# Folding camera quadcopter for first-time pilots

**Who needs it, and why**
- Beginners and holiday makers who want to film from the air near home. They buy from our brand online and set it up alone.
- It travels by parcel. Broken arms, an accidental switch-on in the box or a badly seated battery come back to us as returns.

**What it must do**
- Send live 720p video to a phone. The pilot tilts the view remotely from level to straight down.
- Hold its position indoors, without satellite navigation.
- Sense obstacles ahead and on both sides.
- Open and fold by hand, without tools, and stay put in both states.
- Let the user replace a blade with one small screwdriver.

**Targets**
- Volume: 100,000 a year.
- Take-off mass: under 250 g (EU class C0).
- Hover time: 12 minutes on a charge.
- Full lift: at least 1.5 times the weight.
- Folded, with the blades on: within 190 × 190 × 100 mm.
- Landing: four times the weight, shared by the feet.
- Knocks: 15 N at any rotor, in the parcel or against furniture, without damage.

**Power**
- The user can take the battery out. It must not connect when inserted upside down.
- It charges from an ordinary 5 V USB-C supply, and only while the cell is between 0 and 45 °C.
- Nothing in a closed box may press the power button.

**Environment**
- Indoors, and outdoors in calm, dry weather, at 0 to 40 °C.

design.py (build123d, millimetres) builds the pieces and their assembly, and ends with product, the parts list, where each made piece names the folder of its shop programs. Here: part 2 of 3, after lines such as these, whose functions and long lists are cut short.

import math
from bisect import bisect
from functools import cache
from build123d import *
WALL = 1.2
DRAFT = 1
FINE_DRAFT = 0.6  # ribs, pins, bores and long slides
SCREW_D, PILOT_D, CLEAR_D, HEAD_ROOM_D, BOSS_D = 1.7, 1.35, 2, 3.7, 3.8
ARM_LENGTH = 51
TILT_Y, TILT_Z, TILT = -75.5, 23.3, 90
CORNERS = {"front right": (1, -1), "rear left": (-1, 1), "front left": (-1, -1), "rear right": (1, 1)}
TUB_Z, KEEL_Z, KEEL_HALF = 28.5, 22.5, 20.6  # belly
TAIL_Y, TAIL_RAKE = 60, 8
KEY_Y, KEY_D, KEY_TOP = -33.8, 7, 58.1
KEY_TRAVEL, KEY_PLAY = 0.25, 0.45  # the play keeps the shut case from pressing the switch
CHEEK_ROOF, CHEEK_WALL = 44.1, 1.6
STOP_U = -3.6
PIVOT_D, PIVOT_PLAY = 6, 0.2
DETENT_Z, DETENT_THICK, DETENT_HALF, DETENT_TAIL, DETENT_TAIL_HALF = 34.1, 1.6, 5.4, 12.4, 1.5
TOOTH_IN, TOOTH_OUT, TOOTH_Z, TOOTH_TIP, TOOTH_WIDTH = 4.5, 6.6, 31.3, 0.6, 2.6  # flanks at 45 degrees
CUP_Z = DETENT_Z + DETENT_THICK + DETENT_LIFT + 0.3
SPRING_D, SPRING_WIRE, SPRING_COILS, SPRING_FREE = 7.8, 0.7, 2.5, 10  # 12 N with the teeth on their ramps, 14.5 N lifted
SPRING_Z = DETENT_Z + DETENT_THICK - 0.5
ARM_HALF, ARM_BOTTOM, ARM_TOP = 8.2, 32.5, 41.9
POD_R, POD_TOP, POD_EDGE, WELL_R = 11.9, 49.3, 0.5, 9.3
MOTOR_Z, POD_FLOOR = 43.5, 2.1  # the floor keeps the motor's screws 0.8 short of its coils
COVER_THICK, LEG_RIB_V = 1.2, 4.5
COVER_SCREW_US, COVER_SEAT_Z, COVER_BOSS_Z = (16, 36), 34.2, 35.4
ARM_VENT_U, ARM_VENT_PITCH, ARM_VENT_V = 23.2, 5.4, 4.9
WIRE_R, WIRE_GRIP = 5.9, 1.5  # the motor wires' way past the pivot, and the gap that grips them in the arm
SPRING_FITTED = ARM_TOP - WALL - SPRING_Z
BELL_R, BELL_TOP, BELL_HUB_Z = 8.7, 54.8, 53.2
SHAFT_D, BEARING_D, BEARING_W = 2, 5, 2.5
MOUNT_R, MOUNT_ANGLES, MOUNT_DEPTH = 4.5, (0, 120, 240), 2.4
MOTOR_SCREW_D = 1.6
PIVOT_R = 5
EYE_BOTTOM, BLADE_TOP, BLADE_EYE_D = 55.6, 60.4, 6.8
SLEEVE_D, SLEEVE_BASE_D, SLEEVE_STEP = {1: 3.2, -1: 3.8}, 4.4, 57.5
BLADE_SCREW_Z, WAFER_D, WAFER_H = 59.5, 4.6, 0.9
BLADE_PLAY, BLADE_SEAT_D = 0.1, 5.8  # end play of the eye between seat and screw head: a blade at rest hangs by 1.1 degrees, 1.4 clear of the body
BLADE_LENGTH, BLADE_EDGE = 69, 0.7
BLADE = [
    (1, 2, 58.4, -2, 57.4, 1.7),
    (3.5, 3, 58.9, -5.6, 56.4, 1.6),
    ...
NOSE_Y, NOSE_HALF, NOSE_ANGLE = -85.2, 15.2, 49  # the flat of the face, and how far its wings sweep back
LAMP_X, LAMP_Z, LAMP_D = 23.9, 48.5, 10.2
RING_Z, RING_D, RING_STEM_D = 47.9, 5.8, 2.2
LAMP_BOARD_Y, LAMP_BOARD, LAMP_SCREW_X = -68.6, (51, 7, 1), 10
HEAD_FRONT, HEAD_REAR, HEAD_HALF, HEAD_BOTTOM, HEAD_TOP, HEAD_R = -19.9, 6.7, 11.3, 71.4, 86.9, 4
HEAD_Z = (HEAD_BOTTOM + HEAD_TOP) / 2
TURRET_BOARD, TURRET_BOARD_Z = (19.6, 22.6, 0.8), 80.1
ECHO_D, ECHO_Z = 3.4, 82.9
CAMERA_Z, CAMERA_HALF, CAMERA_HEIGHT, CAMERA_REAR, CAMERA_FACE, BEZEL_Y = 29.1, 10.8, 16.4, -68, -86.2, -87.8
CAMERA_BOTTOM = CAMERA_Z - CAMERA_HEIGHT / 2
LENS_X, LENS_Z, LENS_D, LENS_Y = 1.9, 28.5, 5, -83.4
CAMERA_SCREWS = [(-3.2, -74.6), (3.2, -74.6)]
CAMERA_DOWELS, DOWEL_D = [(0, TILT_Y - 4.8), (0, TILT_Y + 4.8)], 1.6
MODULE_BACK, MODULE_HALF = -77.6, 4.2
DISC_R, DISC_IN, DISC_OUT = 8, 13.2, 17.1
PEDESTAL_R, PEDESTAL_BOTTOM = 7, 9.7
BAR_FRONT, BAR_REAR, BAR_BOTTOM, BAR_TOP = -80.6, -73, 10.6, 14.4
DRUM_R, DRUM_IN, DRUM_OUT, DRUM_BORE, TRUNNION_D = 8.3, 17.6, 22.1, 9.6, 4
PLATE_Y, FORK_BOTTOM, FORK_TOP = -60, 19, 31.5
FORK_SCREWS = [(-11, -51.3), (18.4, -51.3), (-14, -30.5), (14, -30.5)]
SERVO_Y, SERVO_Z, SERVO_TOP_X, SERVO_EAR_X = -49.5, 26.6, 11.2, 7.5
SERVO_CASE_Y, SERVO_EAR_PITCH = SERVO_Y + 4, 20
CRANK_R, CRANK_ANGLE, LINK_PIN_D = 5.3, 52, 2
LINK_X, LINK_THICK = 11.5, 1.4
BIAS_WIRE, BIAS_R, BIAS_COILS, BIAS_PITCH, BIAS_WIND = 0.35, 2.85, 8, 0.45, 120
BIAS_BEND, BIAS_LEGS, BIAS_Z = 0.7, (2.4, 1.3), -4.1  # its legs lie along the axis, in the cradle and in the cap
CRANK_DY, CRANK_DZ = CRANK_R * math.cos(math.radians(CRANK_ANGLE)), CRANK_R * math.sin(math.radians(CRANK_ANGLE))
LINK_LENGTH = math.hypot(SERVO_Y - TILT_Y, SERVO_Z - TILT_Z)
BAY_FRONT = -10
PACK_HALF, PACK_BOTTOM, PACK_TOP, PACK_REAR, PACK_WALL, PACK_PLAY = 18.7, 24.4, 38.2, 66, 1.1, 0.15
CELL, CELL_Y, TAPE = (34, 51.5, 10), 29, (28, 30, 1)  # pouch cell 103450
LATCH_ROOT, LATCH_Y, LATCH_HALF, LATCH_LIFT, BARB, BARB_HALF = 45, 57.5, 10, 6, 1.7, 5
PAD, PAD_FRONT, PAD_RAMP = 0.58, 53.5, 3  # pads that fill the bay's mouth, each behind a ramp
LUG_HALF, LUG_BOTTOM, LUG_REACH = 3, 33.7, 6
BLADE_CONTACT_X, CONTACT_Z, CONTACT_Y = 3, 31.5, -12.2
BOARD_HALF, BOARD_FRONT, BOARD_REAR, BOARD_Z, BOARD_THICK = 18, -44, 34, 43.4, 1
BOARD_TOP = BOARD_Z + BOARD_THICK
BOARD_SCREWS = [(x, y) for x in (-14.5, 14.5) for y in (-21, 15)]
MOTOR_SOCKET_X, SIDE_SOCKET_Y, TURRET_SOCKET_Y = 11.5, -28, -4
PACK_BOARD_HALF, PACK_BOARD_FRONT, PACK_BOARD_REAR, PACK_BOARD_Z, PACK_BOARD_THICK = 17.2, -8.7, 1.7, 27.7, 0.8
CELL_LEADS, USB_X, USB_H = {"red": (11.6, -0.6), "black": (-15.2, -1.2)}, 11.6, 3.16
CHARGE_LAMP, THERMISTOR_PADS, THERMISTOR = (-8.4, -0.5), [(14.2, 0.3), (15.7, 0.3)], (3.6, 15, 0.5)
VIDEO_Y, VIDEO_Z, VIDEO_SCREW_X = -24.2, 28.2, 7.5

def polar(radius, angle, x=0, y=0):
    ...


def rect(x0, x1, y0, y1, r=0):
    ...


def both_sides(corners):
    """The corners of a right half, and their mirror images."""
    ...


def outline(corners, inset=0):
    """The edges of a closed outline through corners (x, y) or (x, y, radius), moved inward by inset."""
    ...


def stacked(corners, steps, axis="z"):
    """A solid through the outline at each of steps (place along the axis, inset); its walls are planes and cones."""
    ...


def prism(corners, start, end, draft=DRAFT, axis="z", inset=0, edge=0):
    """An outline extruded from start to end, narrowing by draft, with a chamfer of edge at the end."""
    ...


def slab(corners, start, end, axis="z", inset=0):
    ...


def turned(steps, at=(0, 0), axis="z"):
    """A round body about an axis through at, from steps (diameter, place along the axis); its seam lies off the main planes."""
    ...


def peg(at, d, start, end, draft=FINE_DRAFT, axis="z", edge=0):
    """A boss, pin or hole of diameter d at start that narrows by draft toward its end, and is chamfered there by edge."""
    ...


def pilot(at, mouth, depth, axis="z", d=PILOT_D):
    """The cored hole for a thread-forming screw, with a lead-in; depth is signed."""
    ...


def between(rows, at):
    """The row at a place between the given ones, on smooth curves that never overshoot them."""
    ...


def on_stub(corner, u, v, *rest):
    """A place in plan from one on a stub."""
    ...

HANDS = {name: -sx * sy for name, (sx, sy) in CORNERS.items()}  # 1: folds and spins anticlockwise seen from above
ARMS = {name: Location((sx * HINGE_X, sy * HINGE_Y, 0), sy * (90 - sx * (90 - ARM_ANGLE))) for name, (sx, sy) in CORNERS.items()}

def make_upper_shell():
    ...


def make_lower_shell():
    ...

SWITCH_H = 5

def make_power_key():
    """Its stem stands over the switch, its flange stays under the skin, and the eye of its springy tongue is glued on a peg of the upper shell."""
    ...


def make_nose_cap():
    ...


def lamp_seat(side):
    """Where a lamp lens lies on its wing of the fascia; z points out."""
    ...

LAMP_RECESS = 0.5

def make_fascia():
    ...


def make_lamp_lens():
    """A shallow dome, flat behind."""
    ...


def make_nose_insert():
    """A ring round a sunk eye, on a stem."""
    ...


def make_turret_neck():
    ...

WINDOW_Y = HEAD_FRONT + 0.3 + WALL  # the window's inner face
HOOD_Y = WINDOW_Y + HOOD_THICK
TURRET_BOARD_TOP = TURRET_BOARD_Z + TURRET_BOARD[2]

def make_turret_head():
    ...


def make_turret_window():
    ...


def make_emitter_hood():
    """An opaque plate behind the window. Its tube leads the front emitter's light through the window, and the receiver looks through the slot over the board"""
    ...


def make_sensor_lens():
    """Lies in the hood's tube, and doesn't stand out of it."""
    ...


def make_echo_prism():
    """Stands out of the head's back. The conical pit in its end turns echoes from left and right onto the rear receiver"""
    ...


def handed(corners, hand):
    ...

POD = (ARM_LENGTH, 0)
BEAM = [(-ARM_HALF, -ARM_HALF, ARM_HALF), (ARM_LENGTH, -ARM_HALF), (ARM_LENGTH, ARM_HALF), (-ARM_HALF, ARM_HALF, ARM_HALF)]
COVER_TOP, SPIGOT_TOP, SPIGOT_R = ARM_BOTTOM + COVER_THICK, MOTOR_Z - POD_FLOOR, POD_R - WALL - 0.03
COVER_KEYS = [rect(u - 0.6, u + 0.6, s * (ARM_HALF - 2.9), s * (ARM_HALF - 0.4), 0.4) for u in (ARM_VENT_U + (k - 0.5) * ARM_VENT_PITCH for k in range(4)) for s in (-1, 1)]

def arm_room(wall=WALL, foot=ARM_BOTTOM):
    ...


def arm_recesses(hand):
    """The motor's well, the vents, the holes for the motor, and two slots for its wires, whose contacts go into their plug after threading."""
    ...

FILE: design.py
def arm(hand):
    """About its hinge, along x, open below. It folds toward y for hand 1, toward -y for hand -1."""
    with BuildPart() as part:
        add(prism(BEAM, ARM_BOTTOM, ARM_TOP, edge=0.6))
        add(prism(handed([(STOP_U, -ARM_HALF - 1.2), (4, -ARM_HALF + 0.3), (0, -ARM_HALF + 1.7), (STOP_U, -ARM_HALF + 1.7)], hand), ARM_BOTTOM, ARM_TOP - 0.7))
        add(turned([(2 * (POD_R - POD_EDGE), ARM_BOTTOM), (2 * POD_R, ARM_BOTTOM + POD_EDGE), (2 * POD_R - 0.4, POD_TOP - 1.2), (2 * POD_R - 2.8, POD_TOP)], POD))
        add(arm_room(), mode=Mode.SUBTRACT)
        # the spring's cup, screw bosses, a rib that grips the wires against the first, and ribs that key the cover, so that arm and cover twist as a closed box
        add(peg((0, 0), SPRING_D + 1.9, CUP_Z, ARM_TOP - 0.5, -FINE_DRAFT))
        grip = BOSS_D / 2 + WIRE_GRIP
        add(prism(handed(rect(COVER_SCREW_US[0] - 1.8, COVER_SCREW_US[0] + 1.8, -grip - 1.2, -grip, 0.5), hand), ARM_TOP - 0.5, CUP_Z - 0.5, FINE_DRAFT, edge=0.25))
        add([peg((u, 0), BOSS_D, COVER_BOSS_Z, ARM_TOP - 0.5, -FINE_DRAFT) for u in COVER_SCREW_US])
        add([prism(key, ARM_BOTTOM, ARM_TOP - 0.5, -FINE_DRAFT) for key in COVER_KEYS])
        roof = ARM_TOP - WALL
        add(turned([(SPRING_D + 0.3, CUP_Z), (SPRING_D + 0.2, roof), (PIVOT_D + PIVOT_PLAY + 0.3, roof), (PIVOT_D + PIVOT_PLAY - 0.06, roof + 0.2), (PIVOT_D + PIVOT_PLAY - 0.06, ARM_TOP)]), mode=Mode.SUBTRACT)
        add([pilot((u, 0), COVER_BOSS_Z, 5) for u in COVER_SCREW_US], mode=Mode.SUBTRACT)
        add(arm_recesses(hand), mode=Mode.SUBTRACT)
    return part.part


def make_arm_a():
    return arm(1)


def make_arm_b():
    return arm(-1)


def leg(wall=0):
    """The tapering leg, with a bowed outer face; with wall, the room in it."""
    def cut(z, inner, outer, half):
        a, b, c, d = [(ARM_LENGTH + u, v, z) for u, v in ((inner + wall, wall - half), (outer - wall, wall - half), (outer - wall, half - wall), (inner + wall, half - wall))]
        bow = (ARM_LENGTH + outer - wall + 0.2 * (half - wall), 0, z)
        return Wire([Edge.make_line(a, b), Edge.make_three_point_arc(b, bow, c), Edge.make_line(c, d), Edge.make_line(d, a)])
    return Solid.make_loft([cut(1.6 * wall, 4.2, 9, 4.1), cut(COVER_TOP if wall else ARM_BOTTOM, 3.4, 9.3, 5.1)], ruled=True)


def cover_wells():
    return [peg((u, 0), HEAD_ROOM_D, ARM_BOTTOM, COVER_SEAT_Z) for u in COVER_SCREW_US]


def make_arm_cover():
    """Lies flush in the arm's underside and carries the leg."""
    with BuildPart() as cover:
        add([slab(BEAM, ARM_BOTTOM, COVER_TOP, inset=WALL + 0.1), peg(POD, 2 * SPIGOT_R, ARM_BOTTOM, COVER_TOP, 0), leg()])
        add(leg(1.15), mode=Mode.SUBTRACT)
        # a spigot in the pod, notched for the wires, and two ribs over the leg's sides take a knock on the leg
        spigot = peg(POD, 2 * SPIGOT_R, COVER_TOP, SPIGOT_TOP, DRAFT, edge=0.15) - peg(POD, 2 * (SPIGOT_R - 1.15), COVER_TOP, SPIGOT_TOP, -0.5)
        add(spigot - prism(rect(ARM_LENGTH - 12, ARM_LENGTH, 0.7 - LEG_RIB_V, LEG_RIB_V - 0.7), COVER_BOSS_Z + 0.8, SPIGOT_TOP, -DRAFT))
        slope = slab([(ARM_LENGTH - 10, COVER_TOP), (ARM_LENGTH + 10, COVER_TOP), (ARM_LENGTH + 10, SPIGOT_TOP - 0.4), (ARM_LENGTH + 6, SPIGOT_TOP - 0.4), (ARM_LENGTH - 10, COVER_BOSS_Z)], -9, 9, "y")
        add([prism(rect(ARM_LENGTH - 9, ARM_LENGTH + 8.9, v - 0.55, v + 0.55), COVER_TOP, SPIGOT_TOP, FINE_DRAFT) & slope for v in (-LEG_RIB_V, LEG_RIB_V)])
        # thicker edges, notched for the arm's keys
        add([slab(rect(ARM_VENT_U - 6, ARM_VENT_U + 16.5, s * 4.2, s * (ARM_HALF - WALL - 0.1)), COVER_TOP, COVER_TOP + 1) for s in (-1, 1)])
        add([slab(key, ARM_BOTTOM, COVER_TOP + 1, inset=-0.1) for key in COVER_KEYS], mode=Mode.SUBTRACT)
        # a fork for the detent's tail, and two ribs that bear its spring until the arm is on its post
        add([slab(rect(DETENT_TAIL - 3.2, DETENT_TAIL + 1.3, s * (DETENT_TAIL_HALF + 0.05), s * (DETENT_TAIL_HALF + 1.15)), COVER_TOP, CUP_Z - 0.4) for s in (-1, 1)])
        add([slab(rect(-1.5, ARM_VENT_U - 4, s * (DETENT_HALF + 0.3), s * (DETENT_HALF + 1.3)), COVER_TOP, CUP_Z - 0.6) for s in (-1, 1)])
        # screw wells, the pivot's hole, windows for the detent's teeth and two vents
        add([peg((u, 0), HEAD_ROOM_D + 2.1, COVER_TOP, COVER_BOSS_Z) for u in COVER_SCREW_US])
        add(cover_wells() + [peg((u, 0), CLEAR_D, COVER_SEAT_Z, COVER_BOSS_Z, 0) for u in COVER_SCREW_US], mode=Mode.SUBTRACT)
        add(turned([(PIVOT_D + PIVOT_PLAY + 0.5, ARM_BOTTOM), (PIVOT_D + PIVOT_PLAY + 0.1, ARM_BOTTOM + 0.2), (PIVOT_D + PIVOT_PLAY + 0.1, COVER_TOP)]), mode=Mode.SUBTRACT)
        add([slab(rect(s * (TOOTH_IN - 0.25), s * (TOOTH_OUT + 0.5), -TOOTH_WIDTH / 2 - 0.25, TOOTH_WIDTH / 2 + 0.25), ARM_BOTTOM, COVER_TOP) for s in (-1, 1)], mode=Mode.SUBTRACT)
        add([slab(rect(ARM_LENGTH - 3, ARM_LENGTH + 1, v - 0.6, v + 0.6, 0.4), ARM_BOTTOM, COVER_TOP) for v in (-7, 7)], mode=Mode.SUBTRACT)
    return cover.part


def make_detent():
    """Slides on the post and turns with the arm by its tail. It lets the arm go at about 0.15 N m, and pulls it home over the last 10 degrees"""
    flank = (TOOTH_WIDTH - TOOTH_TIP) / 2
    with BuildPart() as ring:
        with BuildSketch(Plane.XY.offset(DETENT_Z)):
            Circle(TOOTH_OUT + 0.2)
            Rectangle(20, 2 * DETENT_HALF, mode=Mode.INTERSECT)
            Polygon(*[c[:2] for c in both_sides([(DETENT_TAIL_HALF + 1.5, 5), (DETENT_TAIL_HALF, DETENT_TAIL - 4), (DETENT_TAIL_HALF, DETENT_TAIL)])], align=None, rotation=-90)
            Circle(PIVOT_D / 2 + 0.14, mode=Mode.SUBTRACT)
        extrude(amount=DETENT_THICK)
        with BuildSketch(Plane.XY.offset(SPRING_Z)):
            Circle(SPRING_D / 2 + 0.1)
        extrude(amount=DETENT_THICK, mode=Mode.SUBTRACT)
        with BuildSketch(Plane.YZ.offset(TOOTH_IN), Plane.YZ.offset(-TOOTH_OUT)):
            Polygon(*both_sides([(TOOTH_TIP / 2, TOOTH_Z), (TOOTH_WIDTH / 2, TOOTH_Z + flank), (TOOTH_WIDTH / 2, DETENT_Z)]), align=None)
        extrude(amount=TOOTH_OUT - TOOTH_IN)
    return ring.part


def make_hinge_spring():
    with BuildPart() as spring:
        with BuildSketch():
            Circle(SPRING_D / 2)
            Circle(SPRING_D / 2 - SPRING_WIRE, mode=Mode.SUBTRACT)
        extrude(amount=SPRING_FITTED)
    return spring.part


# ---------------------------------------------------------------- propellers


def blade_line(x, hand, share, beyond=0):
    """A point on the cambered middle line at x, share of the way from the leading to the trailing edge, and the half thickness there."""
    lead_y, lead_z, trail_y, trail_z, thick = between(BLADE, x)
    camber = 0.045 * (lead_y - trail_y) * 4 * share * (1 - share)
    half = BLADE_EDGE / 2 + (thick - BLADE_EDGE) / 2 * math.sin(math.pi * share ** 0.75)
    return Vector(x, hand * (lead_y + (trail_y - lead_y) * share + beyond), lead_z + (trail_z - lead_z) * share + camber), Vector(0, 0, half)


BLADE_STATIONS = (1, 2.2, 3.5, 5, 7, 9.5, 12, 15, 19, 25, 33, 42, 51, 58, 63, 67, 70)
CHORD = (0, 0.12, 0.3, 0.5, 0.75, 1)


def blade_bore(hand):
    floor, d = BLADE_SCREW_Z - BLADE_PLAY / 2, SLEEVE_D[hand] + 0.1
    foot = SLEEVE_BASE_D + 0.1 if hand > 0 else d
    step = [(foot, SLEEVE_STEP + 0.1), (d, SLEEVE_STEP + 0.1)] if hand > 0 else []
    return turned([(foot + 0.3, EYE_BOTTOM), (foot, EYE_BOTTOM + 0.2), *step, (d, floor), (WAFER_D + 0.3, floor), (WAFER_D + 0.3, BLADE_TOP + 1)])


def blade(hand):
    """About its pivot, along x; hand 1 turns anticlockwise seen from above."""
    sections = []
    for x in BLADE_STATIONS:
        line = [blade_line(x, hand, share) for share in CHORD]
        top, bottom = [p + h for p, h in line], [p - h for p, h in line[::-1]]
        sections.append(Wire([Edge.make_spline(top, parameters=list(CHORD)), Edge.make_line(top[-1], bottom[0]),
                              Edge.make_spline(bottom, parameters=[1 - s for s in CHORD[::-1]]), Edge.make_line(bottom[-1], top[0])]))
    with BuildPart() as part:
        add(Solid.make_loft(sections))
        add(slab(handed([(0, 20), (BLADE_LENGTH - 14, 12), (BLADE_LENGTH, 4.3, 3), (BLADE_LENGTH, -3.7, 3), (BLADE_LENGTH - 14, -10), (0, -20)], hand), 50, 65), mode=Mode.INTERSECT)
        add(turned([(BLADE_EYE_D - 0.9, EYE_BOTTOM), (BLADE_EYE_D, BLADE_TOP - 3.2), (BLADE_EYE_D, BLADE_TOP)]))
        add(blade_bore(hand), mode=Mode.SUBTRACT)
    return part.part


def make_blade_a():
    return blade(1)


def make_blade_b():
    return blade(-1)


BLADE_PIVOTS = [(-PIVOT_R, 0), (PIVOT_R, 0)]
HOLDER_TOP = BELL_TOP + 0.1


def blade_holder(hand):
    """Sits on the bell, centred by the shaft; its sleeves take the screws' load, leave the blades their end play, and admit only blades of their hand."""
    seat = EYE_BOTTOM - BLADE_PLAY / 2
    with BuildPart() as holder:
        with BuildSketch(Plane.XY.offset(BELL_HUB_Z)):
            Rectangle(2 * PIVOT_R, 3)
            Circle(2.2)
            with Locations(*BLADE_PIVOTS):
                Circle(2.6)
        extrude(amount=HOLDER_TOP - BELL_HUB_Z)
        add([peg(at, BLADE_SEAT_D, HOLDER_TOP, seat, 0) for at in BLADE_PIVOTS])
        add([peg(at, SLEEVE_D[hand], seat, BLADE_SCREW_Z, edge=0.1) for at in BLADE_PIVOTS])
        if hand > 0:
            add([peg(at, SLEEVE_BASE_D, seat, SLEEVE_STEP) for at in BLADE_PIVOTS])
        add([peg(at, MOTOR_SCREW_D + 0.2, BELL_HUB_Z, BLADE_SCREW_Z, 0) for at in BLADE_PIVOTS], mode=Mode.SUBTRACT)
        add(turned([(SHAFT_D + 0.5, BELL_HUB_Z), (SHAFT_D + 0.15, BELL_HUB_Z + 0.3), (SHAFT_D + 0.15, HOLDER_TOP)]), mode=Mode.SUBTRACT)
    return holder.part


def make_blade_holder_a():
    return blade_holder(1)


def make_blade_holder_b():
    return blade_holder(-1)


# ---------------------------------------------------------------- camera

TILT_AT = (TILT_Y, TILT_Z)
TRAY_TOP, TRAY_BOTTOM = KEEL_Z, KEEL_Z - 2
SERVO_SCREWS = [(SERVO_CASE_Y + s * SERVO_EAR_PITCH / 2, SERVO_Z) for s in (-1, 1)]


def barrel(corners, axis="z", low=0, high=0, middle=0):
    """An outline drafted both ways from the parting."""
    return [prism(corners, middle, low, DRAFT, axis), prism(corners, middle, high, DRAFT, axis)]


def drum_bores():
    """Each with a keyway that clocks its cap"""
    keyway = rect(TILT_Y, TILT_Y + DRUM_BORE / 2 + 0.65, TILT_Z - 0.75, TILT_Z + 0.75)
    return [turned([(DRUM_BORE + 0.6, s * (DRUM_OUT + 0.1)), (DRUM_BORE + 0.05, s * (DRUM_OUT - 0.3)), (DRUM_BORE - 0.04, s * (DRUM_IN - 0.1))], TILT_AT, "x")
            + slab(keyway, s * (DRUM_OUT + 0.1), s * (DRUM_OUT - 1.2), "x") for s in (-1, 1)]


def servo_pilots():
    return [pilot(at, SERVO_EAR_X + 0.1, -4.9, "x", 1.1) for at in SERVO_SCREWS]


def fork_pockets():
    """Cores out the two arms from below"""
    return [prism(rect(s * (DRUM_IN + 1.3), s * (DRUM_OUT - 1.3), TILT_Y + 9, PLATE_Y - 0.3, 0.4), FORK_BOTTOM - 0.5, FORK_TOP - 3) for s in (-1, 1)]


def make_camera_fork():
    with BuildPart() as fork:
        inner = [(DRUM_IN, TILT_Y), (DRUM_IN, PLATE_Y - 3.5), (DRUM_IN - 2.4, PLATE_Y)]
        add(barrel(both_sides([*inner[::-1], (DRUM_OUT, TILT_Y), (DRUM_OUT, PLATE_Y + 1.4, 0.8)]), "z", FORK_BOTTOM, FORK_TOP, TILT_Z))
        for s in (-1, 1):
            add(turned([(DRUM_BORE, s * (DRUM_IN - 0.08)), (2 * DRUM_R - 0.8, s * (DRUM_IN - 0.02)), (2 * DRUM_R, s * (DRUM_IN + 0.4)), (2 * DRUM_R, s * (DRUM_OUT - 0.4)),
                        (2 * DRUM_R - 0.8, s * (DRUM_OUT + 0.02)), (DRUM_BORE, s * (DRUM_OUT + 0.08))], TILT_AT, "x"))
        add([peg((s * (DRUM_IN + DRUM_OUT) / 2, TILT_Y - 6.5), 2.3, TILT_Z + 9, TILT_Z + 3) for s in (-1, 1)], mode=Mode.SUBTRACT)
        # notch for the link
        add(prism(rect(LINK_X - 1, LINK_X + LINK_THICK + 0.8, PLATE_Y - 1, PLATE_Y + 2), FORK_TOP + 1, TILT_Z + 3.5), mode=Mode.SUBTRACT)
        # the tray under the belly, with the servo's two posts
        add(slab([(-17, PLATE_Y + 0.7), (KEEL_HALF, PLATE_Y + 0.7), (KEEL_HALF, -48, 2), (18, -44, 2), (18, -27.3, 3), (10, -27.3, 2), (10, -32, 1), (-10, -32, 1), (-10, -27.3, 2), (-17, -27.3, 3)], TRAY_BOTTOM, TRAY_TOP))
        add(slab(rect(-17, 18, PLATE_Y + 0.7, PLATE_Y + 3), TRAY_TOP, TILT_Z + 0.1))
        add([prism(rect(SERVO_EAR_X - 4.6, SERVO_EAR_X + 0.08, y - 1.75, y + 1.75), TRAY_TOP - 0.3, SERVO_Z + 2.4, FINE_DRAFT) for y, _ in SERVO_SCREWS])
        add(drum_bores() + servo_pilots() + fork_pockets() + [peg(at, CLEAR_D, TRAY_BOTTOM, TRAY_TOP, 0) for at in FORK_SCREWS], mode=Mode.SUBTRACT)
    return fork.part


def make_drum_cap():
    """Along z from its flange, which lies on the fork; the pin is the cradle's trunnion, and the sleeve's end locates it sideways."""
    depth, pin = DRUM_OUT - DISC_OUT - 0.05, DRUM_OUT - DISC_IN - 0.3
    with BuildPart() as cap:
        with BuildSketch(Plane.XZ):
            Polygon((0, -pin), (TRUNNION_D / 2 - 0.35, -pin), (TRUNNION_D / 2 - 0.07, -pin + 0.3), (TRUNNION_D / 2 + 0.04, 1.7), (DRUM_BORE / 2 - 1.15, 1.7), (DRUM_BORE / 2 - 1.05, -depth), (DRUM_BORE / 2 - 0.35, -depth),
                    (DRUM_BORE / 2 - 0.12, -depth + 0.3), (DRUM_BORE / 2 - 0.07, 0), (7.3, 0), (7.3, 1.1), (6.9, 1.5), (5, 1.5), (5, 2.6), (4.6, 3), (0, 3), align=None)
        revolve(axis=Axis.Z)
        # a lug for the spring's leg, and a key that drops in when the cap has wound the spring up
        add(slab(rect(-BIAS_R - 1, 1 - BIAS_R, BIAS_WIRE / 2 - BIAS_BEND, 0.5), 0.3, 1.8))
        add(slab(rect(-0.68, 0.68, DRUM_BORE / 2 - 0.5, DRUM_BORE / 2 + 0.55), -1, 0))
    return cap.part


def make_tilt_spring():
    """As it sits in the left cap, wound up by BIAS_WIND"""
    low, high = BIAS_Z, BIAS_Z + BIAS_COILS * BIAS_PITCH
    with BuildPart() as spring:
        with BuildSketch(Plane.XZ):
            with Locations((BIAS_R, (low + high) / 2)):
                RectangleRounded(BIAS_WIRE, high - low + BIAS_WIRE, 0.45 * BIAS_WIRE)
        revolve(axis=Axis.Z)
        for z, way, leg_length in zip((low, high), (-1, 1), BIAS_LEGS):
            with BuildLine() as path:
                bend = TangentArc((-BIAS_R, 0, z), (-BIAS_R, -way * BIAS_BEND, z + way * BIAS_BEND), tangent=(0, -way, 0))
                Line(bend @ 1, bend @ 1 + Vector(0, 0, way * leg_length))
            with BuildSketch(Plane(bend @ 0, z_dir=bend % 0)):
                Circle(BIAS_WIRE / 2 - 0.005)
            sweep(path=path.wire())
    return spring.part


def trunnion_bores():
    bores = [turned([(TRUNNION_D + 0.7, s * (DISC_OUT + 0.1)), (TRUNNION_D + 0.2, s * (DISC_OUT - 0.3)), (TRUNNION_D + 0.1, s * (DISC_IN - (0.2 if s > 0 else -0.1)))], TILT_AT, "x") for s in (-1, 1)]
    # a groove for the spring's leg
    groove = TILT_Y + BIAS_BEND - BIAS_WIRE / 2
    bores[0] += slab(rect(groove, groove + 1, TILT_Z - BIAS_R - 0.45, TILT_Z), -DISC_OUT - 0.1, 2.6 - DISC_OUT, "x")
    return bores + [peg((TILT_Y + CRANK_DY, TILT_Z + CRANK_DZ), LINK_PIN_D + 0.17, DISC_OUT + 0.1, DISC_IN - 0.2, axis="x")]


def pedestal_room():
    return [peg((0, TILT_Y), 2 * (PEDESTAL_R - WALL), PEDESTAL_BOTTOM - 0.1, CAMERA_BOTTOM - 1.4, DRAFT)] + [peg(at, CLEAR_D, CAMERA_BOTTOM - 1.5, CAMERA_BOTTOM + 0.1, 0) for at in CAMERA_SCREWS]


def cradle_pockets():
    """Core out the bar and the cheek from behind"""
    pockets = [[(-13.4, BAR_BOTTOM + 1.2), (-8.2, BAR_BOTTOM + 1.2), (-8.2, CAMERA_BOTTOM - 1.5), (-11.9, CAMERA_BOTTOM - 1.5), (-11.9, 14.2), (-13.4, 14.2)], rect(8.2, 12, BAR_BOTTOM + 1.2, BAR_TOP - 1.1)]
    return [prism(p, BAR_REAR + 0.5, BAR_FRONT + 1.7, FINE_DRAFT, "y") for p in pockets]


def make_cradle():
    with BuildPart() as cradle:
        bar = [(-14.7, BAR_BOTTOM, 0.6), (13.4, BAR_BOTTOM, 1.5), (14.9, 14.5), (14.9, 19), (DISC_IN + 0.1, 19), (DISC_IN + 0.1, 17), (10.8, BAR_TOP), (-5.5, BAR_TOP), (-5.5, CAMERA_BOTTOM - 0.3),
               (-CAMERA_HALF - 0.3, CAMERA_BOTTOM - 0.3), (-CAMERA_HALF - 0.3, 25.5), (-14.7, 25.5)]
        add(barrel(bar, "y", BAR_FRONT, BAR_REAR, TILT_Y))
        # the cheek's plate lies a little deeper than the bar
        add(slab([(-16, 18.4), (-12.6, 18), (-8.9, 13), (0, 13), (0, 27), (-16, 27)], BAR_FRONT - 1, BAR_FRONT + 0.5, "y"), mode=Mode.SUBTRACT)
        for s in (-1, 1):
            rim = [(TRUNNION_D, DISC_IN - 0.06), (2 * DISC_R - 0.8, DISC_IN + 0.04), (2 * DISC_R, DISC_IN + 0.4), (2 * DISC_R, 15), (2 * DISC_R - 1, 15.4), (2 * DISC_R, 15.8), (2 * DISC_R, DISC_OUT - 0.4),
                   (2 * DISC_R - 0.6, DISC_OUT - 0.1), (TRUNNION_D, DISC_OUT)]
            add(turned([(d, s * x) for d, x in rim], TILT_AT, "x"))
        add(turned([(10, -DISC_IN - 0.5), (10, -CAMERA_HALF - 0.5), (0.5, -CAMERA_HALF - 0.4)], TILT_AT, "x"))
        add(turned([(2 * PEDESTAL_R - 0.6, PEDESTAL_BOTTOM), (2 * PEDESTAL_R, PEDESTAL_BOTTOM + 0.3), (2 * PEDESTAL_R, BAR_TOP + 0.1), (2 * PEDESTAL_R - 0.7, BAR_TOP + 0.4), (2 * PEDESTAL_R - 0.1, BAR_TOP + 0.8),
                    (2 * PEDESTAL_R - 0.1, CAMERA_BOTTOM)], (0, TILT_Y)))
        add([peg(at, DOWEL_D, CAMERA_BOTTOM, CAMERA_BOTTOM + 1.2, 0, edge=0.3) for at in CAMERA_DOWELS])  # aim the camera's case
        add(trunnion_bores() + pedestal_room() + cradle_pockets(), mode=Mode.SUBTRACT)
    return cradle.part


CAMERA = rect(-CAMERA_HALF, CAMERA_HALF, CAMERA_BOTTOM, CAMERA_BOTTOM + CAMERA_HEIGHT, 4)
HOOD = rect(LENS_X - 5.5, LENS_X + 5.1, LENS_Z - 4.3, LENS_Z + 4.7, 2)


def camera_form(wall=0):
    """The camera's case, drawn in toward its face; with wall, the room in it."""
    steps = [(CAMERA_REAR, 0), (-80, 0.13), (-83, 0.35), (CAMERA_FACE + wall, 0.95 - 0.25 * wall)]
    return stacked(CAMERA, [(y, inset + wall) for y, inset in steps], "y")


def camera_recesses():
    cuts = [prism(CAMERA, BEZEL_Y, CAMERA_FACE - 0.2, 8, "y", inset=2.5)]
    cuts += [slab(HOOD, CAMERA_FACE - 0.3, CAMERA_FACE + 0.35 + 0.55 * k, "y", inset=0.3 * k) for k in range(4)]
    cuts += [peg((LENS_X, LENS_Z), LENS_D + 0.2, CAMERA_FACE, CAMERA_FACE + 3.3, 0, "y")]
    top = CAMERA_BOTTOM + CAMERA_HEIGHT
    return cuts + [prism(rect(1.8 * k - 0.55, 1.8 * k + 0.55, top - 0.52, top + 1), -84.5, TILT_Y, FINE_DRAFT, "y") for k in range(-3, 4)]


def camera_floor_holes():
    return [peg(at, CLEAR_D, CAMERA_BOTTOM - 0.5, CAMERA_BOTTOM + 1.7, 0) for at in CAMERA_SCREWS] + [peg(at, DOWEL_D + 0.1, CAMERA_BOTTOM - 0.5, CAMERA_BOTTOM + 1.7, 0) for at in CAMERA_DOWELS]


CAMERA_WALL = 1.35


def make_camera_case():
    with BuildPart() as case:
        add(camera_form())
        add(prism(CAMERA, CAMERA_FACE + 0.2, BEZEL_Y, DRAFT, "y", inset=1.15, edge=0.35))
        add(camera_form(CAMERA_WALL), mode=Mode.SUBTRACT)
        add(prism(HOOD, CAMERA_FACE + 1, CAMERA_FACE + 3, 12, "y", inset=-0.9))  # behind the hood
        # two ribs hold the module's square body level
        add([prism(rect(LENS_X + s * MODULE_HALF, LENS_X + s * (MODULE_HALF + 1.3), LENS_Z - MODULE_HALF, LENS_Z + MODULE_HALF), CAMERA_FACE + 1, MODULE_BACK - 0.6, FINE_DRAFT, "y", edge=0.3) for s in (-1, 1)])
        add(camera_recesses() + camera_floor_holes(), mode=Mode.SUBTRACT)
    return case.part


CAMERA_LEAD = (-5, 30)


def camera_back_pilots():
    return [pilot(at, CAMERA_BOTTOM + CAMERA_WALL + 0.1, 4.8) for at in CAMERA_SCREWS]


def make_camera_back():
    """Its two ribs take the pedestal's screws, which so hold case and back together"""
    floor = CAMERA_BOTTOM + CAMERA_WALL + 0.1
    with BuildPart() as lid:
        add(prism(CAMERA, CAMERA_REAR, CAMERA_REAR + WALL, 0, "y", edge=0.4))
        add(prism(CAMERA, CAMERA_REAR, CAMERA_REAR - 1.3, 2, "y", inset=CAMERA_WALL + 0.1))
        add(prism(CAMERA, CAMERA_REAR - 1.3, CAMERA_REAR, 2, "y", inset=CAMERA_WALL + 1.1), mode=Mode.SUBTRACT)
        add([prism(rect(x - 2, x + 2, floor - 0.04, floor + 4.6, 0.6), CAMERA_REAR + 0.2, MODULE_BACK + 0.2, FINE_DRAFT, "y") for x, _ in CAMERA_SCREWS])
        add(camera_back_pilots() + [prism(rect(CAMERA_LEAD[0] - 1.8, CAMERA_LEAD[0] + 3.4, CAMERA_LEAD[1] - 1.5, CAMERA_LEAD[1] + 1.5, 1), CAMERA_REAR + WALL, CAMERA_REAR, 0, "y")], mode=Mode.SUBTRACT)
    return lid.part


def make_tilt_link():
    """From the cradle's pin along x"""
    with BuildPart() as link:
        with BuildSketch():
            Polygon((0, -1.1), (LINK_LENGTH, -1.1), (LINK_LENGTH, 1.1), (0, 1.1), align=None)
            with Locations((0, 0), (LINK_LENGTH, 0)):
                Circle(1.6)
        extrude(amount=LINK_THICK)
        add([peg((x, 0), LINK_PIN_D, LINK_THICK, LINK_THICK + 2.4, edge=0.3) for x in (0, LINK_LENGTH)])
    return link.part


SPLINE_D, SPLINE_FLAT, CRANK_X, CRANK_THICK = 3, 1.1, 13.2, 1.6


def make_servo_crank():
    """Keyed on the servo's shaft, and clamped on its shoulder by a wafer-head screw"""
    with BuildPart() as crank:
        with BuildSketch():
            Circle(2.6)
            with Locations((CRANK_R / 2, 0)):
                SlotCenterToCenter(CRANK_R, 4.2)
            with Locations((CRANK_R, 0)):
                Circle(LINK_PIN_D / 2 + 0.06, mode=Mode.SUBTRACT)
            with BuildSketch(mode=Mode.SUBTRACT):
                Circle(SPLINE_D / 2 + 0.03)
                with Locations((SPLINE_FLAT + 1.03, 0)):
                    Rectangle(2, 4, mode=Mode.SUBTRACT)
        extrude(amount=CRANK_THICK)
    return crank.part


# ---------------------------------------------------------------- battery

PACK = rect(-PACK_HALF, PACK_HALF, BAY_FRONT, PACK_REAR, 1.5)
PACK_RIM = PACK_TOP - PACK_WALL
PACK_FLOOR = PACK_BOTTOM + PACK_WALL
PACK_BOARD_TOP = PACK_BOARD_Z + PACK_BOARD_THICK


def pack_notches():
    """Openings for the blade socket and the USB-C socket."""
    return [prism(rect(x - half, x + half, BAY_FRONT - 1, BAY_FRONT + 1.6), PACK_RIM + 1, PACK_BOARD_TOP - 0.1) for x, half in ((0, 5.95), (USB_X, 4.7))]


def pack_pads(face, way):
    """Two pads on the floor or the lid, with a ramp ahead."""
    profile = [(PAD_FRONT - PAD_RAMP - 1, face - way * PAD / PAD_RAMP), (PAD_FRONT, face + way * PAD), (PAD_FRONT + 5, face + way * PAD), (PAD_FRONT + 5, face - way * PAD / PAD_RAMP)]
    return [slab(profile, s * 13, s * 15, "x") for s in (-1, 1)]

def make_battery_case():
    with BuildPart() as case:
        add(prism(PACK, PACK_RIM, PACK_BOTTOM, FINE_DRAFT, edge=0.4))
        # pads that fill the mouth of the bay, and finger grips
        add(prism(both_sides([(PACK_HALF - PAD / PAD_RAMP, PAD_FRONT - PAD_RAMP - 1), (PACK_HALF + PAD, PAD_FRONT), (PACK_HALF + PAD, PAD_FRONT + 5)]), PACK_RIM, PACK_BOTTOM + 3, FINE_DRAFT))
        add([prism(rect(-PACK_HALF - 1, PACK_HALF + 1, y, y + 1.2), PACK_RIM, PACK_BOTTOM + 1, FINE_DRAFT) for y in (TAIL_Y + 1, TAIL_Y + 3.2)])
        add(pack_pads(PACK_BOTTOM, -1))
        add(prism(PACK, PACK_RIM, PACK_FLOOR, FINE_DRAFT, inset=PACK_WALL), mode=Mode.SUBTRACT)
        add(prism(rect(-PACK_HALF + 0.5, PACK_HALF - 0.5, CELL_Y + CELL[1] / 2 + 0.8, CELL_Y + CELL[1] / 2 + 2), PACK_FLOOR - 0.3, PACK_FLOOR + 7, FINE_DRAFT)
            - prism(rect(-LATCH_HALF - 1.5, LATCH_HALF + 1.5, LATCH_ROOT, TAIL_Y), PACK_FLOOR - 1, PACK_RIM, -DRAFT))
        # the board lies on three ledges between the front wall and a bulkhead, which takes the push of both sockets and shields the cell
        add([prism(rect(x - 0.7, x + 0.7, BAY_FRONT + 0.6, rear), PACK_FLOOR - 0.3, PACK_BOARD_Z, FINE_DRAFT) for x, rear in ((-17.4, PACK_BOARD_REAR + 0.5), (0, BAY_FRONT + 5.5), (17.4, PACK_BOARD_REAR + 0.5))])
        add(prism(rect(-PACK_HALF + 0.5, PACK_HALF - 0.5, PACK_BOARD_REAR + 0.05, PACK_BOARD_REAR + 1.2), PACK_FLOOR - 0.3, PACK_FLOOR + 9, FINE_DRAFT, edge=0.25)
            - [prism(rect(x - 1.1, x + 1.1, PACK_BOARD_REAR - 1, PACK_BOARD_REAR + 2), PACK_BOARD_TOP - 0.1, PACK_RIM, -DRAFT) for x, _ in CELL_LEADS.values()])
        # the latch: a tongue in the floor, with a barb and a finger pad
        tip = PACK_REAR - 2.6
        add(slab([(-LATCH_HALF - 1, LATCH_ROOT), (-LATCH_HALF, LATCH_ROOT), (-LATCH_HALF, tip), (LATCH_HALF, tip), (LATCH_HALF, LATCH_ROOT), (LATCH_HALF + 1, LATCH_ROOT), (LATCH_HALF + 1, tip + 1), (-LATCH_HALF - 1, tip + 1)],
                 PACK_BOTTOM - 1, PACK_FLOOR + 0.01), mode=Mode.SUBTRACT)
        add(slab([(LATCH_Y - 3.2, PACK_BOTTOM), (LATCH_Y - 0.5, PACK_BOTTOM - BARB), (LATCH_Y, PACK_BOTTOM - BARB), (LATCH_Y, PACK_BOTTOM)], -BARB_HALF, BARB_HALF, "x"))
        add(prism(rect(-BARB_HALF, BARB_HALF, TAIL_Y + 1.2, tip - 0.1, 0.5), PACK_BOTTOM, KEEL_Z - 1.7, 2, edge=0.3))
        add(pack_notches(), mode=Mode.SUBTRACT)
    return case.part


def lug_pocket():
    """Open at the front and the top, and shut toward the inside of the pack."""
    return prism(rect(USB_X - LUG_HALF - 0.5, USB_X + LUG_HALF + 0.5, BAY_FRONT - 1, BAY_FRONT + LUG_REACH + 0.4), PACK_TOP + 0.1, LUG_BOTTOM - 0.7, FINE_DRAFT)


def make_battery_lid():
    with BuildPart() as lid:
        add(prism(PACK, PACK_RIM, PACK_TOP, 0, edge=0.4))
        add(pack_pads(PACK_TOP, 1))
        with BuildSketch(Plane.XY.offset(PACK_RIM)):  # the tongue that locates it for welding
            add(Face(Wire(outline(PACK, PACK_WALL + 0.08)), [Wire(outline(PACK, PACK_WALL + 1.05))]))
        extrude(amount=-0.9)
        add(prism(rect(-BARB_HALF, BARB_HALF, TAIL_Y + 1, TAIL_Y + 2.1), PACK_RIM, PACK_FLOOR + 2.4, FINE_DRAFT))  # stops the latch before a finger overbends it
        # the lug's pocket shuts the notch over the USB-C socket, and a tube shows the charge lamps; both hold the board down
        add(prism(rect(USB_X - 4.6, USB_X + 4.6, BAY_FRONT, BAY_FRONT + LUG_REACH + 1.5), PACK_RIM, PACK_BOARD_TOP + USB_H + 0.1, FINE_DRAFT))
        add(peg(CHARGE_LAMP, 4.4, PACK_RIM, PACK_BOARD_TOP + 0.1))
        add([lug_pocket(), turned([(2.4, PACK_BOARD_TOP), (1.8, PACK_TOP)], CHARGE_LAMP)], mode=Mode.SUBTRACT)
    return lid.part


# ---------------------------------------------------------------- boards


def board(width, length, thick, holes=(), centre=(0, 0)):
    with BuildPart() as part:
        with BuildSketch():
            with Locations(centre):
                RectangleRounded(width, length, 1)
            if holes:
                with Locations(*holes):
                    Circle(CLEAR_D / 2, mode=Mode.SUBTRACT)
        extrude(amount=thick)
    return part.part


CONTACT_PINS, CONTACT_HOLE_D = [(s * BLADE_CONTACT_X, CONTACT_Y) for s in (-1, 1)], 2


def make_flight_board():
    return board(2 * BOARD_HALF, BOARD_REAR - BOARD_FRONT, BOARD_THICK, BOARD_SCREWS + CONTACT_PINS, (0, (BOARD_FRONT + BOARD_REAR) / 2))


def make_pack_board():
    return board(2 * PACK_BOARD_HALF, PACK_BOARD_REAR - PACK_BOARD_FRONT, PACK_BOARD_THICK, centre=(0, (PACK_BOARD_FRONT + PACK_BOARD_REAR) / 2))


def make_lamp_board():
    return board(*LAMP_BOARD, [(-LAMP_SCREW_X, 0), (LAMP_SCREW_X, 0)])


def make_turret_board():
    return board(*TURRET_BOARD)


# ---------------------------------------------------------------- bought parts

UP = (Align.CENTER, Align.CENTER, Align.MIN)


def screw(d, length, head_d, head_h, point):
    """A cross-recessed screw; it bears on z = 0 and points to -z."""
    with BuildPart() as part:
        add(turned([(d - 2 * min(point, 0.4 * d), -length), (d, point - length), (d, 0), (head_d, 0), (head_d, 0.6 * head_h), (0.78 * head_d, head_h)]))
        for a in (0, 90):
            add(Rot(0, 0, a) * slab([(-0.3 * head_d, head_h), (-0.2, 0.2 * head_h), (0.2, 0.2 * head_h), (0.3 * head_d, head_h)], -0.16 * d, 0.16 * d, "x"), mode=Mode.SUBTRACT)
    return part.part


def tapping_screw(d, length):
    return screw(d, length, 1.9 * d, 0.83 * d, 0.8 * d)


STATOR_Z, STATOR_H, STATOR_R = MOTOR_Z + MOUNT_DEPTH + 0.9, 3, 7.3
BEARING_ZS = (MOTOR_Z + 0.2, MOTOR_Z + 4.4)


def make_motor_base():
    with BuildPart() as base:
        add(turned([(13, MOTOR_Z), (13, MOTOR_Z + MOUNT_DEPTH), (6.2, MOTOR_Z + MOUNT_DEPTH), (6.2, BEARING_ZS[1] + BEARING_W)]))
        add(turned([(BEARING_D, MOTOR_Z), (BEARING_D, BEARING_ZS[0] + BEARING_W), (4.2, BEARING_ZS[0] + BEARING_W), (4.2, BEARING_ZS[1]), (BEARING_D, BEARING_ZS[1]), (BEARING_D, BELL_HUB_Z)]), mode=Mode.SUBTRACT)
        add([peg(polar(MOUNT_R, a), MOTOR_SCREW_D, MOTOR_Z, MOTOR_Z + MOUNT_DEPTH, 0) for a in MOUNT_ANGLES], mode=Mode.SUBTRACT)
        add(slab(rect(-7, -3.6, -2, 2), MOTOR_Z, MOTOR_Z + MOUNT_DEPTH), mode=Mode.SUBTRACT)
    return base.part


def make_motor_stator():
    """Nine wound teeth."""
    with BuildPart() as stator:
        with BuildSketch(Plane.XY.offset(STATOR_Z)):
            Circle(STATOR_R)
            Circle(STATOR_R - 0.6, mode=Mode.SUBTRACT)
            with PolarLocations(STATOR_R, 9, 20):
                Rectangle(2, 1, mode=Mode.SUBTRACT)
            Circle(4.2)
            Circle(3.1, mode=Mode.SUBTRACT)
        extrude(amount=STATOR_H)
        with BuildSketch(Plane.XY.offset(STATOR_Z - 0.6)):
            with PolarLocations(5.3, 9):
                RectangleRounded(3, 2.5, 0.4)
        extrude(amount=STATOR_H + 1.2)
    return stator.part


def make_motor_bell():
    """Bell with six spokes, twelve magnets, and the shaft with its clip."""
    skirt, web = STATOR_Z - 1, BELL_HUB_Z - 2.4
    with BuildPart() as bell:
        with BuildSketch(Plane.XZ):
            Polygon((BELL_R - 0.5, skirt), (BELL_R, skirt), (BELL_R, 51.4), (BELL_R - 0.15, 51.55), (BELL_R, 51.7), (BELL_R, BELL_TOP - 0.3), (BELL_R - 0.3, BELL_TOP), (BELL_R - 1, BELL_TOP), (BELL_R - 1, web), (BELL_R - 0.5, web), align=None)
        revolve(axis=Axis.Z)
        with BuildSketch(Plane.XY.offset(web)):
            with PolarLocations(4.3, 6):
                Rectangle(7.4, 1.1)
            Circle(2)
            with Locations(*BLADE_PIVOTS):
                Circle(1.9)
        extrude(amount=BELL_HUB_Z - web)
        with BuildSketch(Plane.XY.offset(STATOR_Z - 0.2)):
            with PolarLocations(BELL_R - 0.82, 12):
                Rectangle(0.8, 3)
        extrude(amount=STATOR_H + 0.4)
        add(turned([(SHAFT_D, MOTOR_Z - 1), (SHAFT_D, BEARING_ZS[0] - 0.45), (3, BEARING_ZS[0] - 0.45), (3, BEARING_ZS[0] - 0.05), (SHAFT_D - 0.04, BEARING_ZS[0] - 0.05), (SHAFT_D - 0.04, BEARING_ZS[1] + BEARING_W + 0.05),
                    (3, BEARING_ZS[1] + BEARING_W + 0.05), (3, BELL_HUB_Z), (SHAFT_D, BELL_HUB_Z), (SHAFT_D, BELL_HUB_Z + 1.4), (SHAFT_D - 0.5, BELL_HUB_Z + 1.7)]))
        add([peg(at, MOTOR_SCREW_D, web, BELL_HUB_Z, 0) for at in BLADE_PIVOTS], mode=Mode.SUBTRACT)
    return bell.part


def make_motor_bearing():
    with BuildPart() as bearing:
        with BuildSketch(Plane.XZ):
            with Locations(((SHAFT_D + BEARING_D) / 4, BEARING_W / 2)):
                Rectangle((BEARING_D - SHAFT_D) / 2, BEARING_W)
                with Locations((0, BEARING_W / 2), (0, -BEARING_W / 2)):
                    Rectangle(0.6, 0.3, mode=Mode.SUBTRACT)
        revolve(axis=Axis.Z)
    return bearing.part


def make_servo_case():
    """Micro servo 16.2 x 8.2, in place; its shaft points along x."""
    with BuildPart() as case:
        add(slab(rect(SERVO_CASE_Y - 8.1, SERVO_CASE_Y + 8.1, SERVO_Z - 4.1, SERVO_Z + 4.1, 0.6), SERVO_TOP_X - 16.2, SERVO_TOP_X, "x"))
        add(slab(rect(SERVO_CASE_Y - 11.7, SERVO_CASE_Y + 11.7, SERVO_Z - 3, SERVO_Z + 3, 0.6), SERVO_EAR_X + 0.04, SERVO_EAR_X + 0.9, "x"))
        add([peg(at, 1.6, SERVO_EAR_X, SERVO_EAR_X + 1, 0, "x") for at in SERVO_SCREWS] + [peg((SERVO_Y, SERVO_Z), SPLINE_D + 0.7, SERVO_TOP_X - 4, SERVO_TOP_X, 0, "x")], mode=Mode.SUBTRACT)
    return case.part


def make_servo_shaft():
    with BuildPart() as shaft:
        add(turned([(SPLINE_D + 0.6, SERVO_TOP_X - 3.95 - CRANK_X), (SPLINE_D + 0.6, 0), (SPLINE_D, 0), (SPLINE_D, CRANK_THICK - 0.1)]))
        add([slab(rect(SPLINE_FLAT, 3, -3, 3), 0, CRANK_THICK), peg((0, 0), 1.1, -3.5, CRANK_THICK, 0)], mode=Mode.SUBTRACT)
    return shaft.part


def make_camera_module():
    with BuildPart() as module:
        add(slab(rect(LENS_X - MODULE_HALF, LENS_X + MODULE_HALF, LENS_Z - MODULE_HALF, LENS_Z + MODULE_HALF, 0.5), MODULE_BACK, CAMERA_FACE + 5, "y"))
        add(turned([(7, CAMERA_FACE + 5), (7, CAMERA_FACE + 3), (LENS_D, CAMERA_FACE + 3), (LENS_D, LENS_Y)], (LENS_X, LENS_Z), "y"))
    return module.part


def make_camera_glass():
    with BuildPart() as glass:
        with BuildSketch(Plane.XZ):
            with BuildLine():
                Polyline((0, 1), (0, 0), (LENS_D / 2 - 0.1, 0), (LENS_D / 2 - 0.1, 0.4))
                TangentArc((0, 1), (LENS_D / 2 - 0.1, 0.4), tangent=(1, 0))
            make_face()
        revolve(axis=Axis.Z)
    return glass.part


def make_video_module():
    """Wi-Fi video board with its shield and sockets above, and the downward camera below."""
    with BuildPart() as module:
        add(board(21, 15, 1, [(-VIDEO_SCREW_X, 0), (VIDEO_SCREW_X, 0)]))
        with Locations((0, 0.5, 1)):
            Box(9.5, 8, 1.8, align=UP)
        with Locations((-7.8, -5.2, 1), (7.8, -5.2, 1)):
            Box(5, 4, 2.9, align=UP)
        with Locations((0, 0, -2)):
            Box(6, 6, 2, align=UP)
        with Locations((0, 0, -4.4)):
            Cylinder(2, 2.4, align=UP)
    return module.part


def make_battery_contact():
    """Two pointed blades in a block, with pins that are soldered into the flight board."""
    with BuildPart() as contact:
        add(slab(rect(-5.9, 5.9, CONTACT_Y - 2, CONTACT_Y + 2), CONTACT_Z - 3.3, BOARD_Z))
        add([stacked(rect(x - 0.3, x + 0.3, CONTACT_Z - 2, CONTACT_Z + 2), [(CONTACT_Y + 2, 0), (BAY_FRONT + 4.2, 0), (BAY_FRONT + 5, 0.22)], "y") for x, _ in CONTACT_PINS])
        add([peg(at, CONTACT_HOLE_D - 0.2, BOARD_Z, BOARD_TOP + 1, 0) for at in CONTACT_PINS])
    return contact.part


def make_pack_socket():
    """Takes the two blades in flared slots; it stands on the pack's board."""
    with BuildPart() as block:
        add(slab(rect(-5.7, 5.7, BAY_FRONT + 0.1, BAY_FRONT + 6.8), PACK_BOARD_TOP, PACK_RIM - 1))
        add([stacked(rect(x - 0.33, x + 0.33, CONTACT_Z - 2.2, CONTACT_Z + 2.2), [(BAY_FRONT, -0.5), (BAY_FRONT + 1.1, 0), (BAY_FRONT + 5.5, 0)], "y") for x, _ in CONTACT_PINS], mode=Mode.SUBTRACT)
    return block.part


def make_charge_socket():
    """USB-C: the mouth is 8.34 x 2.56 and 6.2 deep, round a tongue of 6.69 x 0.7."""
    with BuildPart() as shell:
        with BuildSketch(Plane.XZ):
            SlotOverall(8.94, USB_H)
        extrude(amount=-6.8)
        with BuildSketch(Plane.XZ):
            SlotOverall(8.34, 2.56)
        extrude(amount=-6.2, mode=Mode.SUBTRACT)
        with Locations((0, 4, 0)):
            Box(6.69, 4.5, 0.7)
    return shell.part


def make_cell():
    with BuildPart() as cell:
        Box(*CELL, align=UP)
        fillet(cell.edges().filter_by(Axis.Y), 2)
    return cell.part


def make_cell_tape():
    with BuildPart() as tape:
        Box(*TAPE, align=UP)
    return tape.part


def make_thermistor():
    with BuildPart() as film:
        Box(*THERMISTOR, align=UP)
    return film.part


def socket(width, depth, height, upright=False):
    """A keyed board socket with its plug in it; the wires leave toward -y, or upward."""
    with BuildPart() as part:
        Box(width, depth, height, align=UP)
        with Locations((0, 0, height) if upright else (0, -depth / 2 - 0.6, 0.3)):
            Box(width - 1.4, depth - 0.6 if upright else 1.2, 1.2 if upright else height - 0.6, align=UP)
    return part.part


def make_switch_body():
    with BuildPart() as body:
        Box(6, 6, 3.5, align=UP)
        with GridLocations(7.5, 4.5, 2, 2):
            Box(1.5, 0.7, 0.3, align=UP)
        with Locations((0, 0, 2.2)):
            Cylinder(1.85, 2, align=UP, mode=Mode.SUBTRACT)
    return body.part


def make_switch_button():
    with BuildPart() as button:
        with Locations((0, 0, 2.2 + KEY_TRAVEL)):
            Cylinder(1.75, SWITCH_H - 2.2 - KEY_TRAVEL, align=UP)
    return button.part


# ---------------------------------------------------------------- places

MOTORS = {name: place * Pos(*POD) for name, place in ARMS.items()}
BLADES = {f"{name} {end}": place * Rot(0, 0, turn) * Pos(PIVOT_R, 0) for name, place in MOTORS.items() for end, turn in (("outer", 0), ("inner", 180))}
FROM_BELOW = Rot(180, 0, 0)
FACING_FRONT = Rot(90, 0, 0)
FACING_REAR = Rot(-90, 0, 0)
CRADLE_PIN = (LINK_X, TILT_Y + CRANK_DY, TILT_Z + CRANK_DZ)
CRANK_PIN = (LINK_X, SERVO_Y + CRANK_DY, SERVO_Z + CRANK_DZ)
CRANK_PLACE = Plane.YZ.offset(CRANK_X).location * Location((SERVO_Y, SERVO_Z, 0), CRANK_ANGLE)
LAMP_BOARD_PLACE = Pos(0, LAMP_BOARD_Y + LAMP_BOARD[2], LAMP_Z) * FACING_FRONT
TURRET_BOARD_Y = HOOD_Y + 0.1 + TURRET_BOARD[1] / 2
TURRET_BOARD_PLACE = Pos(0, TURRET_BOARD_Y, TURRET_BOARD_TOP) * Rot(0, 180, 0)
DRUM_CAPS = [Pos(s * (DRUM_OUT + 0.08), *TILT_AT) * Rot(0, s * 90, 0) for s in (-1, 1)]
CELL_FRONT, CELL_TOP = CELL_Y - CELL[1] / 2, PACK_FLOOR + TAPE[2] + CELL[2]
THERMISTOR_X = USB_X - 1
# Sockets on the flight board: x, y, turn
MOTOR_SOCKETS = {name: (sx * MOTOR_SOCKET_X, BOARD_FRONT + 3.6 if sy < 0 else BOARD_REAR - 3.6, 0 if sy < 0 else 180) for name, (sx, sy) in CORNERS.items()}
LAMP_SOCKET, SERVO_SOCKET, VIDEO_SOCKET = (0, BOARD_FRONT + 2.9, 0), (2.9 - BOARD_HALF, SIDE_SOCKET_Y, -90), (BOARD_HALF - 2.9, SIDE_SOCKET_Y, 90)


def on_board(x, y, turn=0):
    return Location((x, y, BOARD_TOP), turn)


def point(place, *at):
    return [round(v, 3) for v in (place * Pos(*at)).position]


def loom(colours, d, way, flat=False):
    """Wires of these colours that run together through way: (body, point, direction)."""
    count, wires = len(colours), []
    for k, colour in enumerate(colours):
        a, b = ((k - (count - 1) / 2) * (d + 0.04), 0) if flat else polar((d + 0.04) / 2 / math.sin(math.pi / count), 90 + 360 * k / count)
        through, last = [], Vector(*way[0][2]).normalized()
        side = next(s for s in (Vector(*h).cross(Vector(0, 0, 1)) for _, _, h in way) if s.length > 0.2)
        side = (side - last * side.dot(last)).normalized()
        for body, at, heading in way:
            ahead = Vector(*heading).normalized()
            side, last = side - (last + ahead) * (side.dot(ahead) / (1 + last.dot(ahead))), ahead
            through.append([body, [round(v, 2) for v in Vector(*at) + side * a + side.cross(ahead) * b], [round(v, 3) for v in ahead]])
        wires.append({"d": d, "finish": colour + " plastic", "through": through})
    return wires


def motor_way(name):
    """From the stator along the arm and through its grip, up into the upper cheek, and through the stub to the board.
    Folding winds 12 mm round the cheek's collar; a loop in the stub has 14 to give."""
    (sx, sy), (x, y, _) = CORNERS[name], MOTOR_SOCKETS[name]

    def at(body, place, heading):
        (px, py), (qx, qy) = on_stub((sx, sy), *place[:2]), on_stub((sx, sy), place[0] + heading[0], place[1] + heading[1])
        return body, (px, py, place[2]), (qx - px, qy - py, heading[2])

    limb, cheek_z = name + " arm", (ARM_TOP + CHEEK_ROOF) / 2 + 0.05
    grip = -(BOSS_D + WIRE_GRIP) / 2
    way = [at(limb, (ARM_LENGTH - 5.6, 0, STATOR_Z - 0.6), (-0.01, 0, -1)), at(limb, (ARM_LENGTH - 6, 0, 42.2), (-0.15, -0.05, -1)), at(limb, (41, -2.4, 38.4), (-0.8, -0.45, -0.2)),
           at(limb, (35, -3.3, 38.2), (-1, 0, 0)), at(limb, (COVER_SCREW_US[0], grip, 38.4), (-1, 0, 0)), at(limb, (9, -4.2, 38.5), (-1, -0.45, 0.1)),
           at(limb, (2, -WIRE_R, 41.3), (-1, 0, 0.6)),
           at("frame", (-6, -WIRE_R, cheek_z), (-1, 0, 0)), at("frame", (-11.6, -WIRE_R, 38.5), (0, 0, -1)), at("frame", (-15.4, -WIRE_R, 31.9), (-1, 0, 0)),
           at("frame", (-19.2, -WIRE_R, 38), (0, 0, 1)), at("frame", (-24.5, -5.2, cheek_z), (-1, 0.1, 0))]
    way += [("frame", (sx * 20, -52.8, 44), (-sx, 0.05, 0.15))] if sy < 0 else [at("frame", (-35, -4.8, cheek_z), (-1, 0, 0.05))]
    return way + [("frame", (x, y + sy * 4.2, BOARD_TOP + 1.1), (0, -sy, 0))]


if __name__ == "__main__":
    arm_a, arm_b, blade_a, blade_b = make_arm_a(), make_arm_b(), make_blade_a(), make_blade_b()
    cover, detent, hinge_spring, drum_cap, lamp_lens = make_arm_cover(), make_detent(), make_hinge_spring(), make_drum_cap(), make_lamp_lens()
    holder_a, holder_b = make_blade_holder_a(), make_blade_holder_b()
    base, stator, bell, bearing = make_motor_base(), make_motor_stator(), make_motor_bell(), make_motor_bearing()
    short_screw, case_screw, long_screw, servo_screw = tapping_screw(SCREW_D, 5), tapping_screw(SCREW_D, 6), tapping_screw(SCREW_D, 14), tapping_screw(1.4, 4)
    camera_screw = tapping_screw(SCREW_D, 7)
    motor_screw, blade_screw, crank_screw = screw(MOTOR_SCREW_D, 4, WAFER_D, WAFER_H, 0.2), screw(MOTOR_SCREW_D, 8, WAFER_D, WAFER_H, 0.2), screw(1.4, 4, WAFER_D, WAFER_H, 1.1)
    motor_socket, upright_socket = socket(9.7, 6, 2.2), socket(8, 2.9, 4.3, True)

    assembly = Compound(children=[
        Location() * make_lower_shell(),  # Lower shell-1
        Location() * make_upper_shell(),  # Upper shell-1
        Pos(0, KEY_Y, BOARD_TOP + SWITCH_H) * make_power_key(),  # Power key-1
        Location() * make_nose_cap(),  # Nose cap-1
        Location() * make_fascia(),  # Fascia-1
        *[lamp_seat(s).offset(-LAMP_RECESS).location * lamp_lens for s in (-1, 1)],  # Lamp lens
        Pos(0, NOSE_Y, RING_Z) * FACING_FRONT * make_nose_insert(),  # Nose insert-1
        Pos(0, WINDOW_Y, HEAD_Z) * FACING_FRONT * make_sensor_lens(),  # Sensor lens-1
        LAMP_BOARD_PLACE * make_lamp_board(),  # Lamp board-1
        Location() * make_turret_neck(),  # Turret neck-1
        Location() * make_turret_head(),  # Turret head-1
        Pos(0, WINDOW_Y, HEAD_Z) * FACING_FRONT * make_turret_window(),  # Turret window-1
        Pos(0, WINDOW_Y, HEAD_Z) * FACING_FRONT * make_emitter_hood(),  # Emitter hood-1
        Pos(0, HEAD_REAR, ECHO_Z) * FACING_REAR * make_echo_prism(),  # Echo prism-1
        TURRET_BOARD_PLACE * make_turret_board(),  # Turret board-1
        *[place * arm_a for name, place in ARMS.items() if HANDS[name] > 0],  # Arm A
        *[place * arm_b for name, place in ARMS.items() if HANDS[name] < 0],  # Arm B
        *[place * cover for place in ARMS.values()],  # Arm cover
        *[place * detent for place in ARMS.values()],  # Detent
